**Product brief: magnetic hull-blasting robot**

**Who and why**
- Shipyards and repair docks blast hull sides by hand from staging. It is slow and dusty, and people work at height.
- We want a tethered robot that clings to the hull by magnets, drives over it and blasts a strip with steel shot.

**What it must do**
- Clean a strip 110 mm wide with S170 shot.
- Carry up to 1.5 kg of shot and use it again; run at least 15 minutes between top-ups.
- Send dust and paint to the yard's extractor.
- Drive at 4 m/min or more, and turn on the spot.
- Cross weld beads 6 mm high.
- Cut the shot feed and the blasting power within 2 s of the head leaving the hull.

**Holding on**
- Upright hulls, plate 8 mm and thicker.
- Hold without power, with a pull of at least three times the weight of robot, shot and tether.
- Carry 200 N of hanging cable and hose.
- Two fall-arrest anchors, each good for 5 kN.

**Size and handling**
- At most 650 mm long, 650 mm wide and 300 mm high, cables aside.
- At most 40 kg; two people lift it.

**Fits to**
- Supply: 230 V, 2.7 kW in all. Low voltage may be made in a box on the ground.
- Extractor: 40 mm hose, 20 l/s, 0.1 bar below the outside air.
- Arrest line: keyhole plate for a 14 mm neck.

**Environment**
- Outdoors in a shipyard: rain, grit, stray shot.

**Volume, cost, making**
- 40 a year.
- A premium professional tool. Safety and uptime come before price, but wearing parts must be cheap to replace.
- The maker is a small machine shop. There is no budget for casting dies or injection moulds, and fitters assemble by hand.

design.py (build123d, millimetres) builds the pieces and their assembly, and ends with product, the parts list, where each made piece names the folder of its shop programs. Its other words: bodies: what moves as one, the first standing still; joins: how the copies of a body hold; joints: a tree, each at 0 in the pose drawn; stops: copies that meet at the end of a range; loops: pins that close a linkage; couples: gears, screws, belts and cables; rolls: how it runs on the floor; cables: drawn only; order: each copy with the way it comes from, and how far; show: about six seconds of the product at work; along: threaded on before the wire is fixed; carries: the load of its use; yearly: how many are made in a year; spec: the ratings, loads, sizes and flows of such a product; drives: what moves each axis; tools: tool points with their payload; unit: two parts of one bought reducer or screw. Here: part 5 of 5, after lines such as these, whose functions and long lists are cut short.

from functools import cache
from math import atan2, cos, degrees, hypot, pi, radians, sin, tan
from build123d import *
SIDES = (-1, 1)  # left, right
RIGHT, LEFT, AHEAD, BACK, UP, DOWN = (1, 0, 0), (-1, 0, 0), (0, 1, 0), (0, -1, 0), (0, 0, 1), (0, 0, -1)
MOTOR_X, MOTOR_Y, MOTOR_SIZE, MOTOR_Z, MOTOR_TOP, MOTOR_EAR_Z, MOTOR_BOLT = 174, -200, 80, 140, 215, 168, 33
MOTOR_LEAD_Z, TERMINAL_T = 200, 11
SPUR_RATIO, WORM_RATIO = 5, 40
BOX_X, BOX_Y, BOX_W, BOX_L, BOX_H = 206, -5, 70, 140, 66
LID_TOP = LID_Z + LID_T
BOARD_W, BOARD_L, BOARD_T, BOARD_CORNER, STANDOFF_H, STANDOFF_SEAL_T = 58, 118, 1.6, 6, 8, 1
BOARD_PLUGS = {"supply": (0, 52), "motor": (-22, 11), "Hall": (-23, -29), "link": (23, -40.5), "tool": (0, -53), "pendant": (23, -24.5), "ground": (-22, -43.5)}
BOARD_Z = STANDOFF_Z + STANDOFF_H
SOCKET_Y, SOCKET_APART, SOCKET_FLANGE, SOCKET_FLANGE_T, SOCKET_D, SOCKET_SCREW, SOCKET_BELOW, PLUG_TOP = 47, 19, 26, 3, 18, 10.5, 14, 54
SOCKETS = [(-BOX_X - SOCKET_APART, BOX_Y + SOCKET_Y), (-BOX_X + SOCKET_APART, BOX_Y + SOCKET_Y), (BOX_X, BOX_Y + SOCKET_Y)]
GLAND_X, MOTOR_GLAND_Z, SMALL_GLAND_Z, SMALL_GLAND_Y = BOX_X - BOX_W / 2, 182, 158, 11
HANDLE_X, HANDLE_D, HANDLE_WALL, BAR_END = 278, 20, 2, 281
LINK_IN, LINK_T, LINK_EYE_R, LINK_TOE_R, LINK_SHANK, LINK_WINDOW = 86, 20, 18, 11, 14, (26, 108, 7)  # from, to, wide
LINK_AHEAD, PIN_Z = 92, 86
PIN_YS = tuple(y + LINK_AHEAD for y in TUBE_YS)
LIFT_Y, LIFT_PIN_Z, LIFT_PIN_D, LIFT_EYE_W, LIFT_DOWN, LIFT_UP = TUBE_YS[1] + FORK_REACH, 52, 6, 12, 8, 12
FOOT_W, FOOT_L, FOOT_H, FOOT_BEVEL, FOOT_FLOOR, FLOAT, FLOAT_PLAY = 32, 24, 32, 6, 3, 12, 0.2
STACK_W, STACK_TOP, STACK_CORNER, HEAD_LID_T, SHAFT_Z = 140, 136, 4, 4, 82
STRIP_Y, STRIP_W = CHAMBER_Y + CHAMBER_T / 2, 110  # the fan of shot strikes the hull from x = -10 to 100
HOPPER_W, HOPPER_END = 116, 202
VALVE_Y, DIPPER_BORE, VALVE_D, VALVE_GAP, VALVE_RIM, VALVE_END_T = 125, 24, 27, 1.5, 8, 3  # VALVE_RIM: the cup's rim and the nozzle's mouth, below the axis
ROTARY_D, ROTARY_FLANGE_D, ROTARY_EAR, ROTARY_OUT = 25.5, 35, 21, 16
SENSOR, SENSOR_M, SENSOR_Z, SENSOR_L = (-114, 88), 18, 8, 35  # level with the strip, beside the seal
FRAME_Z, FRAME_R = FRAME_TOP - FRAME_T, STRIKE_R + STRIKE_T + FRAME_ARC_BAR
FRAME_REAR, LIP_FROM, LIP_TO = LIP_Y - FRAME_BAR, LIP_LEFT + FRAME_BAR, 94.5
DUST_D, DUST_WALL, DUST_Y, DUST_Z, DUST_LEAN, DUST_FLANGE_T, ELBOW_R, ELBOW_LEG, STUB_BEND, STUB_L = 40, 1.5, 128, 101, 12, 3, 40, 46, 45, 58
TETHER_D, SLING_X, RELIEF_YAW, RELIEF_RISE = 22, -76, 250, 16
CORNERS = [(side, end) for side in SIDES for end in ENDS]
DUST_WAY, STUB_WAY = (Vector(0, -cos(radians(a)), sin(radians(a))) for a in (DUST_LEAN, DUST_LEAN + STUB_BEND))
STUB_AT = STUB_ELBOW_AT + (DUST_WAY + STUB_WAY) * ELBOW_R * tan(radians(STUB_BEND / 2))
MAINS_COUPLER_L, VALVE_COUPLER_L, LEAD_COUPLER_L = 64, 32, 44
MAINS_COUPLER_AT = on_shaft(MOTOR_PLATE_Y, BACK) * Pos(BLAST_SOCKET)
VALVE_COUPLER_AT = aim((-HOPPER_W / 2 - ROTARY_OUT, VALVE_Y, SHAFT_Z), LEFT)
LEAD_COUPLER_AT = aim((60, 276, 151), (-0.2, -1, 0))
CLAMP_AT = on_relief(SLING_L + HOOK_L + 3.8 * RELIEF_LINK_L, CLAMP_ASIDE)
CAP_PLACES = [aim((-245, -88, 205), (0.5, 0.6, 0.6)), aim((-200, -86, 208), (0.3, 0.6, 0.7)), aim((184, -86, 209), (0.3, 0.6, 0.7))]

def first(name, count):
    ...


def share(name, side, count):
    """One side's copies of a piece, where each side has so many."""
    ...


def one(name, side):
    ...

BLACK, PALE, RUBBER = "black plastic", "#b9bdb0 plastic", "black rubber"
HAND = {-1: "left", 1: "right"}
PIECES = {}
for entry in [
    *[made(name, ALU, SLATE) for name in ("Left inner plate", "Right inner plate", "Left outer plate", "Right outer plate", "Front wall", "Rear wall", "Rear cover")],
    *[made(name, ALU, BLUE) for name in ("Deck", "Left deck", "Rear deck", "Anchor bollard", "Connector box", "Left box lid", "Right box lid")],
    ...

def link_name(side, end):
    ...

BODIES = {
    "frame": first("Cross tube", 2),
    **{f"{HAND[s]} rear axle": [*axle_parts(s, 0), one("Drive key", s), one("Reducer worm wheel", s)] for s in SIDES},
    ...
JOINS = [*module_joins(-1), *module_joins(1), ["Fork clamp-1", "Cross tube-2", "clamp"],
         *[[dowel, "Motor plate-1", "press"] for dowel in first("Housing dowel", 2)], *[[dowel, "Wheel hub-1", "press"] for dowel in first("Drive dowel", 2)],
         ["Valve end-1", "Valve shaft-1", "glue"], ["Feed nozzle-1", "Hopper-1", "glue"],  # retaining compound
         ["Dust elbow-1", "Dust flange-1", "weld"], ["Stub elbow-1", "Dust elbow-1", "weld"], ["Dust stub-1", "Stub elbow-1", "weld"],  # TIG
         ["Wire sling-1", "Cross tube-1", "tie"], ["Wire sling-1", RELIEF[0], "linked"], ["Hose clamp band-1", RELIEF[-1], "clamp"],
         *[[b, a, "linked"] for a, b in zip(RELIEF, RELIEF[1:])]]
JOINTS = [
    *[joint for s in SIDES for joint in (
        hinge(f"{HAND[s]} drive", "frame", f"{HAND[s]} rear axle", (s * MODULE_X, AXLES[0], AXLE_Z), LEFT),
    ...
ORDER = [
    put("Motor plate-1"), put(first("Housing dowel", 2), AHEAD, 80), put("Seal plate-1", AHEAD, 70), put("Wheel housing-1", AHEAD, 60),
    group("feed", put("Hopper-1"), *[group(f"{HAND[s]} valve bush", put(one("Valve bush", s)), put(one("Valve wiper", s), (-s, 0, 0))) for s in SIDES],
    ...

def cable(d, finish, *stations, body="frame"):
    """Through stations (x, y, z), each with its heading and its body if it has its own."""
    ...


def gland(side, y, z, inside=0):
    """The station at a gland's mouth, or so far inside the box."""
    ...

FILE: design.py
def coupler_ends(place, length):
    way = tuple(place.z_axis.direction)
    return (*place.position, way), (*(place * Pos(0, 0, length)).position, way)


def terminal(side, name):
    x, y = BOARD_PLUGS[name]
    return side * (BOX_X - x), BOX_Y - side * y, BOARD_Z + BOARD_T, DOWN


def cores(side, start, *names):
    """From a gland or a socket to the board's plugs; each bundle of cores is drawn as one"""
    return [cable(2.5, "red plastic", start, terminal(side, name)) for name in names]


def cap_chain(socket, place):
    """A cap hangs on it alone; its links are drawn as a cord"""
    (x, y), eye = socket, (place * Pos(0, 0, -1)).position
    return cable(2.5, "blackened steel", (x - SOCKET_SCREW, y - SOCKET_FLANGE / 2, LID_TOP + 2), (x - SOCKET_SCREW - 3, y - 70, LID_TOP + 2), (*eye,))


PLUG_Z, TETHER_START = LID_TOP + PLUG_TOP, (-5, -128, 222)
MAINS_PLUG, VALVE_PLUG = coupler_ends(MAINS_COUPLER_AT, MAINS_COUPLER_L)[1], coupler_ends(VALVE_COUPLER_AT, VALVE_COUPLER_L)[1]
LIFT_LEAD_ENDS = coupler_ends(LEAD_COUPLER_AT, LEAD_COUPLER_L)

# Rails. The ground box (16 A and 30 mA breakers, main contactor, blast contactor, ammeter) is left out.
#   230 V, 10.5 A: main contactor, blast contactor, tether, blast motor lead (3 x 1.5 mm2), mains coupler (its earth pin is wired to the motor's earth terminal)
#   24 V, 14 A, 25 A peak: main contactor, tether, one supply lead (4 x 1.5 mm2, two poles a side) to each box, 15 A fuse on each driver board
#   24 V stop loop, 0.25 A, fused ahead of the main contactor: core FEED of the left supply lead, left board (ground plug), pendant lead, the pendant's latching stop button,
#     and back as core LOOP to the coils of both contactors. LOOP also holds the stop relay of each board, the right one by the link
#   5 V, 0.1 A: made on each driver board, for its controller, Hall encoder, position sensor and the pendant
# Stop button, or any plug pulled: the contactors cut both rails. Each stop relay grounds its gate drivers' shutdown pins and cuts the feed of brake and tool,
#   so that the brakes close and a spring shuts the shot valve, whatever the controllers do
# Drive motors, 6.3 A, 12 A peak: the three half bridges of their own board, by the motor lead; it also carries the Hall encoder
#   (Hall plug) and the brake (24 V, 0.3 A, brake switch)
# Blast motor: the left board's blast switch pulls in the blast contactor (24 V, 0.1 A) by core BLAST of the left supply lead. A second switch in series
#   opens a second after the hull sensor has lost the steel
# Lift actuator, 0.5 A, with potentiometer: the right board's H-bridge and tool input, by the actuator lead, whose plug links pins SAFE and HULL
# Valve actuator, 0.25 A, with position sensor: the left board's H-bridge and tool input, by the valve lead
# Hull sensor: fed from SAFE, by the valve lead. Its output HULL gives 1 mA to the controller, the blast switch's timer and a transistor switch in the bridge's feed;
#   it drops when the head is 6 mm up, while lip and brushes still touch
# Pendant: the left board's RS-485 bus, by the pendant lead; the link passes it to the right board
CABLES = [
    cable(10, PALE, (*SOCKETS[0], PLUG_Z, UP), (-230, 8, 289), (-225, -80, 274), (-220, -200, 262), (-213, -402, 245)),  # pendant lead

    cable(8, PALE, (*SOCKETS[1], PLUG_Z, UP), (-158, 58, 284), (-110, 48, 279), (-60, 25, 268), (8, -5, 250), (30, -45, 232), (18, -90, 225), TETHER_START),  # left supply lead
    cable(11, RUBBER, (*SOCKETS[2], PLUG_Z, UP), (168, 52, 293), (120, 35, 280), (66, -14, 247), (41, -54, 231), (25, -93, 225), TETHER_START),  # right supply lead
    cable(TETHER_D, RUBBER, (*TETHER_START, (-0.5, -0.85, 0.05)), (-39, -176, 226), (-80, -218, 234), (-122, -258, 243), (*CLAMP_AT.position, tuple(CLAMP_AT.x_axis.direction)),
          (-191, -368, 256), (-229, -440, 248)),  # tether
    cable(TETHER_D + 2, BLACK, TETHER_START, (-7.5, -132, 222)),  # cable tie on its braid
    cable(20, "dark grey plastic", (36, -46, 232), (27, -74, 227)),  # sleeve where the supply leads join
    cable(8, RUBBER, (*MAINS_PLUG, "head"), (-72, -200, 130), (-100, -236, 200), (-122, -258, 243)),  # blast motor lead
    cable(7, RUBBER, (MOTOR_X - MOTOR_SIZE / 2 - TERMINAL_T, MOTOR_Y, MOTOR_LEAD_Z, LEFT), (88, -182, 201), (68, -146, 205), (78, -103, 208), (102, -62, 206), (116, -25, 192),
          gland(1, 0, MOTOR_GLAND_Z), gland(1, 0, MOTOR_GLAND_Z, 9)),  # right motor lead
    cable(7, RUBBER, (MOTOR_SIZE / 2 + TERMINAL_T - MOTOR_X, MOTOR_Y, MOTOR_LEAD_Z, RIGHT), (-88, -192, 200), (-72, -162, 198), (-84, -127, 187), (-112, -102, 174), (-120, -70, 150),
          (-115, -32, 158), gland(-1, 0, MOTOR_GLAND_Z), gland(-1, 0, MOTOR_GLAND_Z, 9)),  # left motor lead
    cable(6, RUBBER, (*gland(1, -SMALL_GLAND_Y, SMALL_GLAND_Z, 9)[:3], LEFT), (*gland(1, -SMALL_GLAND_Y, SMALL_GLAND_Z)[:3], LEFT), (100, -14, 168, (-1, 0, 0.2))),  # link
    cable(15, RUBBER, (100, -14, 168, (-1, 0, 0.2)), (53, -22, 181), (9, -43, 199), (-26, -66, 202), (-66, -112, 178), (-112, -138, 166, (-1, -0.3, 0))),  # its braided sleeve
    cable(17, BLACK, (-17, -59, 202), (-21, -62, 202)),  # cable tie
    cable(6, RUBBER, (-112, -138, 166, (-1, -0.3, 0)), (-142, -136, 168), (-162, -105, 174), (-162, -55, 190), (-153, -22, 201), (-133, -11, 198), (-120, -13, 180), (-126, -16, 163),
          gland(-1, -SMALL_GLAND_Y, SMALL_GLAND_Z), gland(-1, -SMALL_GLAND_Y, SMALL_GLAND_Z, 9)),  # link
    cable(12, RUBBER, (-162, -80, 182), (-162, -55, 190), (-153, -22, 201)),  # its taped sleeve
    # The lift actuator's own lead: one even bow, which keeps a radius of five diameters as the case swings
    cable(4, RUBBER, (10, 294, 151, (0.7, 1, 0), "lift case"), (34, 307, 151, RIGHT), (55, 296, 151, (0.6, -0.8, 0)), LIFT_LEAD_ENDS[0]),
    cable(9, RUBBER, (41, 306, 151), (52, 300, 151)), cable(2, BLACK, (50, 303, 151), (67, 303, 151)),  # tape and a cable tie's tail at its bend
    cable(6.4, RUBBER, LIFT_LEAD_ENDS[1], (35, 203, 147), (-5, 177, 145, None, "head"), (-38, 144, 145, None, "head"), (-82, 90, 147),
          (-114, 42, 150), (-112, 8, 151), (-75, 0, 152), (14, 12, 153), (104, -1, 152), gland(1, SMALL_GLAND_Y, SMALL_GLAND_Z), gland(1, SMALL_GLAND_Y, SMALL_GLAND_Z, 9)),  # actuator lead
    cable(5, RUBBER, (*VALVE_PLUG, "head"), (-121, 102, 86, None, "head"), (-121, 66, 108), (-120, 24, 144), gland(-1, SMALL_GLAND_Y, SMALL_GLAND_Z), gland(-1, SMALL_GLAND_Y, SMALL_GLAND_Z, 9)),  # valve lead
    cable(3, RUBBER, (*SENSOR, SENSOR_Z + SENSOR_L, UP), (-113, 102, 58), (-100, 140, 62), (-84, 155, 76), (-68, 150, SHAFT_Z),
          (-HOPPER_W / 2 - ROTARY_OUT / 2, VALVE_Y + ROTARY_D / 2, SHAFT_Z, BACK), body="head"),  # hull sensor's lead, wired to the valve's socket
    *[wire for s in SIDES for wire in (*cores(s, gland(s, 0, MOTOR_GLAND_Z, 9), "motor", "Hall"), *cores(s, gland(s, -SMALL_GLAND_Y, SMALL_GLAND_Z, 9), "link"),
                                       *cores(s, gland(s, SMALL_GLAND_Y, SMALL_GLAND_Z, 9), "tool"))],
    *[wire for s, socket, names in zip((-1, -1, 1), SOCKETS, (["pendant"], ["supply", "ground"], ["supply"])) for wire in cores(s, (*socket, LID_TOP - SOCKET_BELOW, DOWN), *names)],
    *[cap_chain(socket, place) for socket, place in zip(SOCKETS, CAP_PLACES)],
]

product = {
    "name": "Magnetic wall-climbing shot blasting robot",
    "yearly": 40,
    "pieces": PIECES,
    "bodies": BODIES,
    "joins": JOINS,
    "joints": JOINTS,
    "loops": [*[{"between": [link_name(s, end), "head"], "at": [s * (LINK_IN + LINK_T / 2), PIN_YS[end], PIN_Z], "axis": list(RIGHT)} for s, end in CORNERS[1:]],
              {"between": ["lift rod", "lift pin"], "at": [0, LIFT_Y, LIFT_PIN_Z], "axis": list(RIGHT)}],
    "stops": [{"joint": "head float.slide", "at": end, "between": ["Lower clevis pin-1", "Lift foot-1"]} for end in (-FLOAT, 0)],
    "couples": [couple for s in SIDES for couple in (
        {"follows": f"{HAND[s]} front wheel", "drive": f"{HAND[s]} drive", "between": share("Sprocket", s, 2)[::-1], "belt": one("Drive chain", s)},
        {"follows": f"{HAND[s]} worm", "drive": f"{HAND[s]} drive", "ratio": WORM_RATIO, "between": [one("Reducer worm", s), one("Reducer worm wheel", s)], "unit": True},
        {"follows": f"{HAND[s]} rotor", "drive": f"{HAND[s]} worm", "ratio": -SPUR_RATIO, "between": [one("Drive motor rotor", s), one("Reducer worm", s)], "unit": True})],
    "rolls": {"along": list(AHEAD), "wheels": [[f"{HAND[s]} {joint}", share("Tyre", s, 2)[end]] for s in SIDES for end, joint in enumerate(("drive", "front wheel"))]},
    "drives": [*[{"joint": f"{HAND[s]} drive", "by": [one("Drive motor stator", s), one("Drive motor rotor", s)], "rated": 40, "peak": 60, "speed": 90, "brake": True} for s in SIDES],
               {"joint": "head lift", "by": ["Lift actuator case-1", "Lift actuator rod-1"], "rated": 200, "peak": 300, "speed": 5, "brake": True},  # its screw locks itself
               {"joint": "blast wheel", "by": ["Blast motor stator-1", "Blast motor rotor-1"], "rated": 1.1, "peak": 3, "speed": 84000},
               {"joint": "shot valve", "by": ["Valve actuator case-1", "Valve actuator rotor-1"], "rated": 0.25, "peak": 0.35, "speed": 360}],
    "tools": [{"on": "Seal frame-1", "at": [0, FRAME_REAR + 5, FRAME_Z], "payload_kg": 1.5}],  # shot, of which the hopper stores 1 kg and the rest is on its way round
    "carries": [{"on": ["Cross tube-1"], "newtons": 200, "way": list(BACK)},  # 22 m of hanging tether and hose, at 0.9 kg a metre
                {"on": first("Magnet yoke", 2), "newtons": 2800}],  # the pull of both magnet units together toward a bare hull, with the tyres squeezed
    "cables": CABLES,
    "order": ORDER,
    "show": [{"move": {"head lift": LIFT_UP, "head float.slide": 0}, "seconds": 0.7}, {"move": {"roll": 150}, "seconds": 1.1},
             {"move": {"head lift": 0, "head float.slide": 0, "roll": 175}, "seconds": 0.7}, {"move": {"blast wheel": 720}, "seconds": 0.4},
             {"move": {"shot valve": 90, "roll": 210, "blast wheel": 1440}, "seconds": 0.5, "steady": True}, {"move": {"roll": 400, "blast wheel": 5040}, "seconds": 2.1, "steady": True},
             {"move": {"shot valve": 0, "roll": 440, "blast wheel": 5760}, "seconds": 0.5}, {"move": {"head lift": LIFT_UP, "head float.slide": 0}, "seconds": 0.5}],
    "spec": {"grams": 30000,
             "size": [2 * HANDLE_X + HANDLE_D, None, None], "volts": 230, "watts": 2700, "use": "shipyard, outdoor",  # all but the blast motor runs on 24 V
             "loads": [*[{"on": bollard_, "newtons": 5000, "way": list(AHEAD)} for bollard_ in first("Anchor bollard", 2)],  # a fall of 1 m into the arrest line
                       {"on": "Magnet yoke-1", "newtons": 2240, "way": list(DOWN)}],  # one magnet unit that runs along a weld
             # the extractor sucks: 0.1 bar below the air outside
             "flows": [{"of": "air", "bar": 0.1, "in": [STRIP_W / 2, STRIP_Y, FRAME_Z + 2], "out": list(STUB_AT + STUB_WAY * (STUB_L - 2)), "bore": 12}]},
}
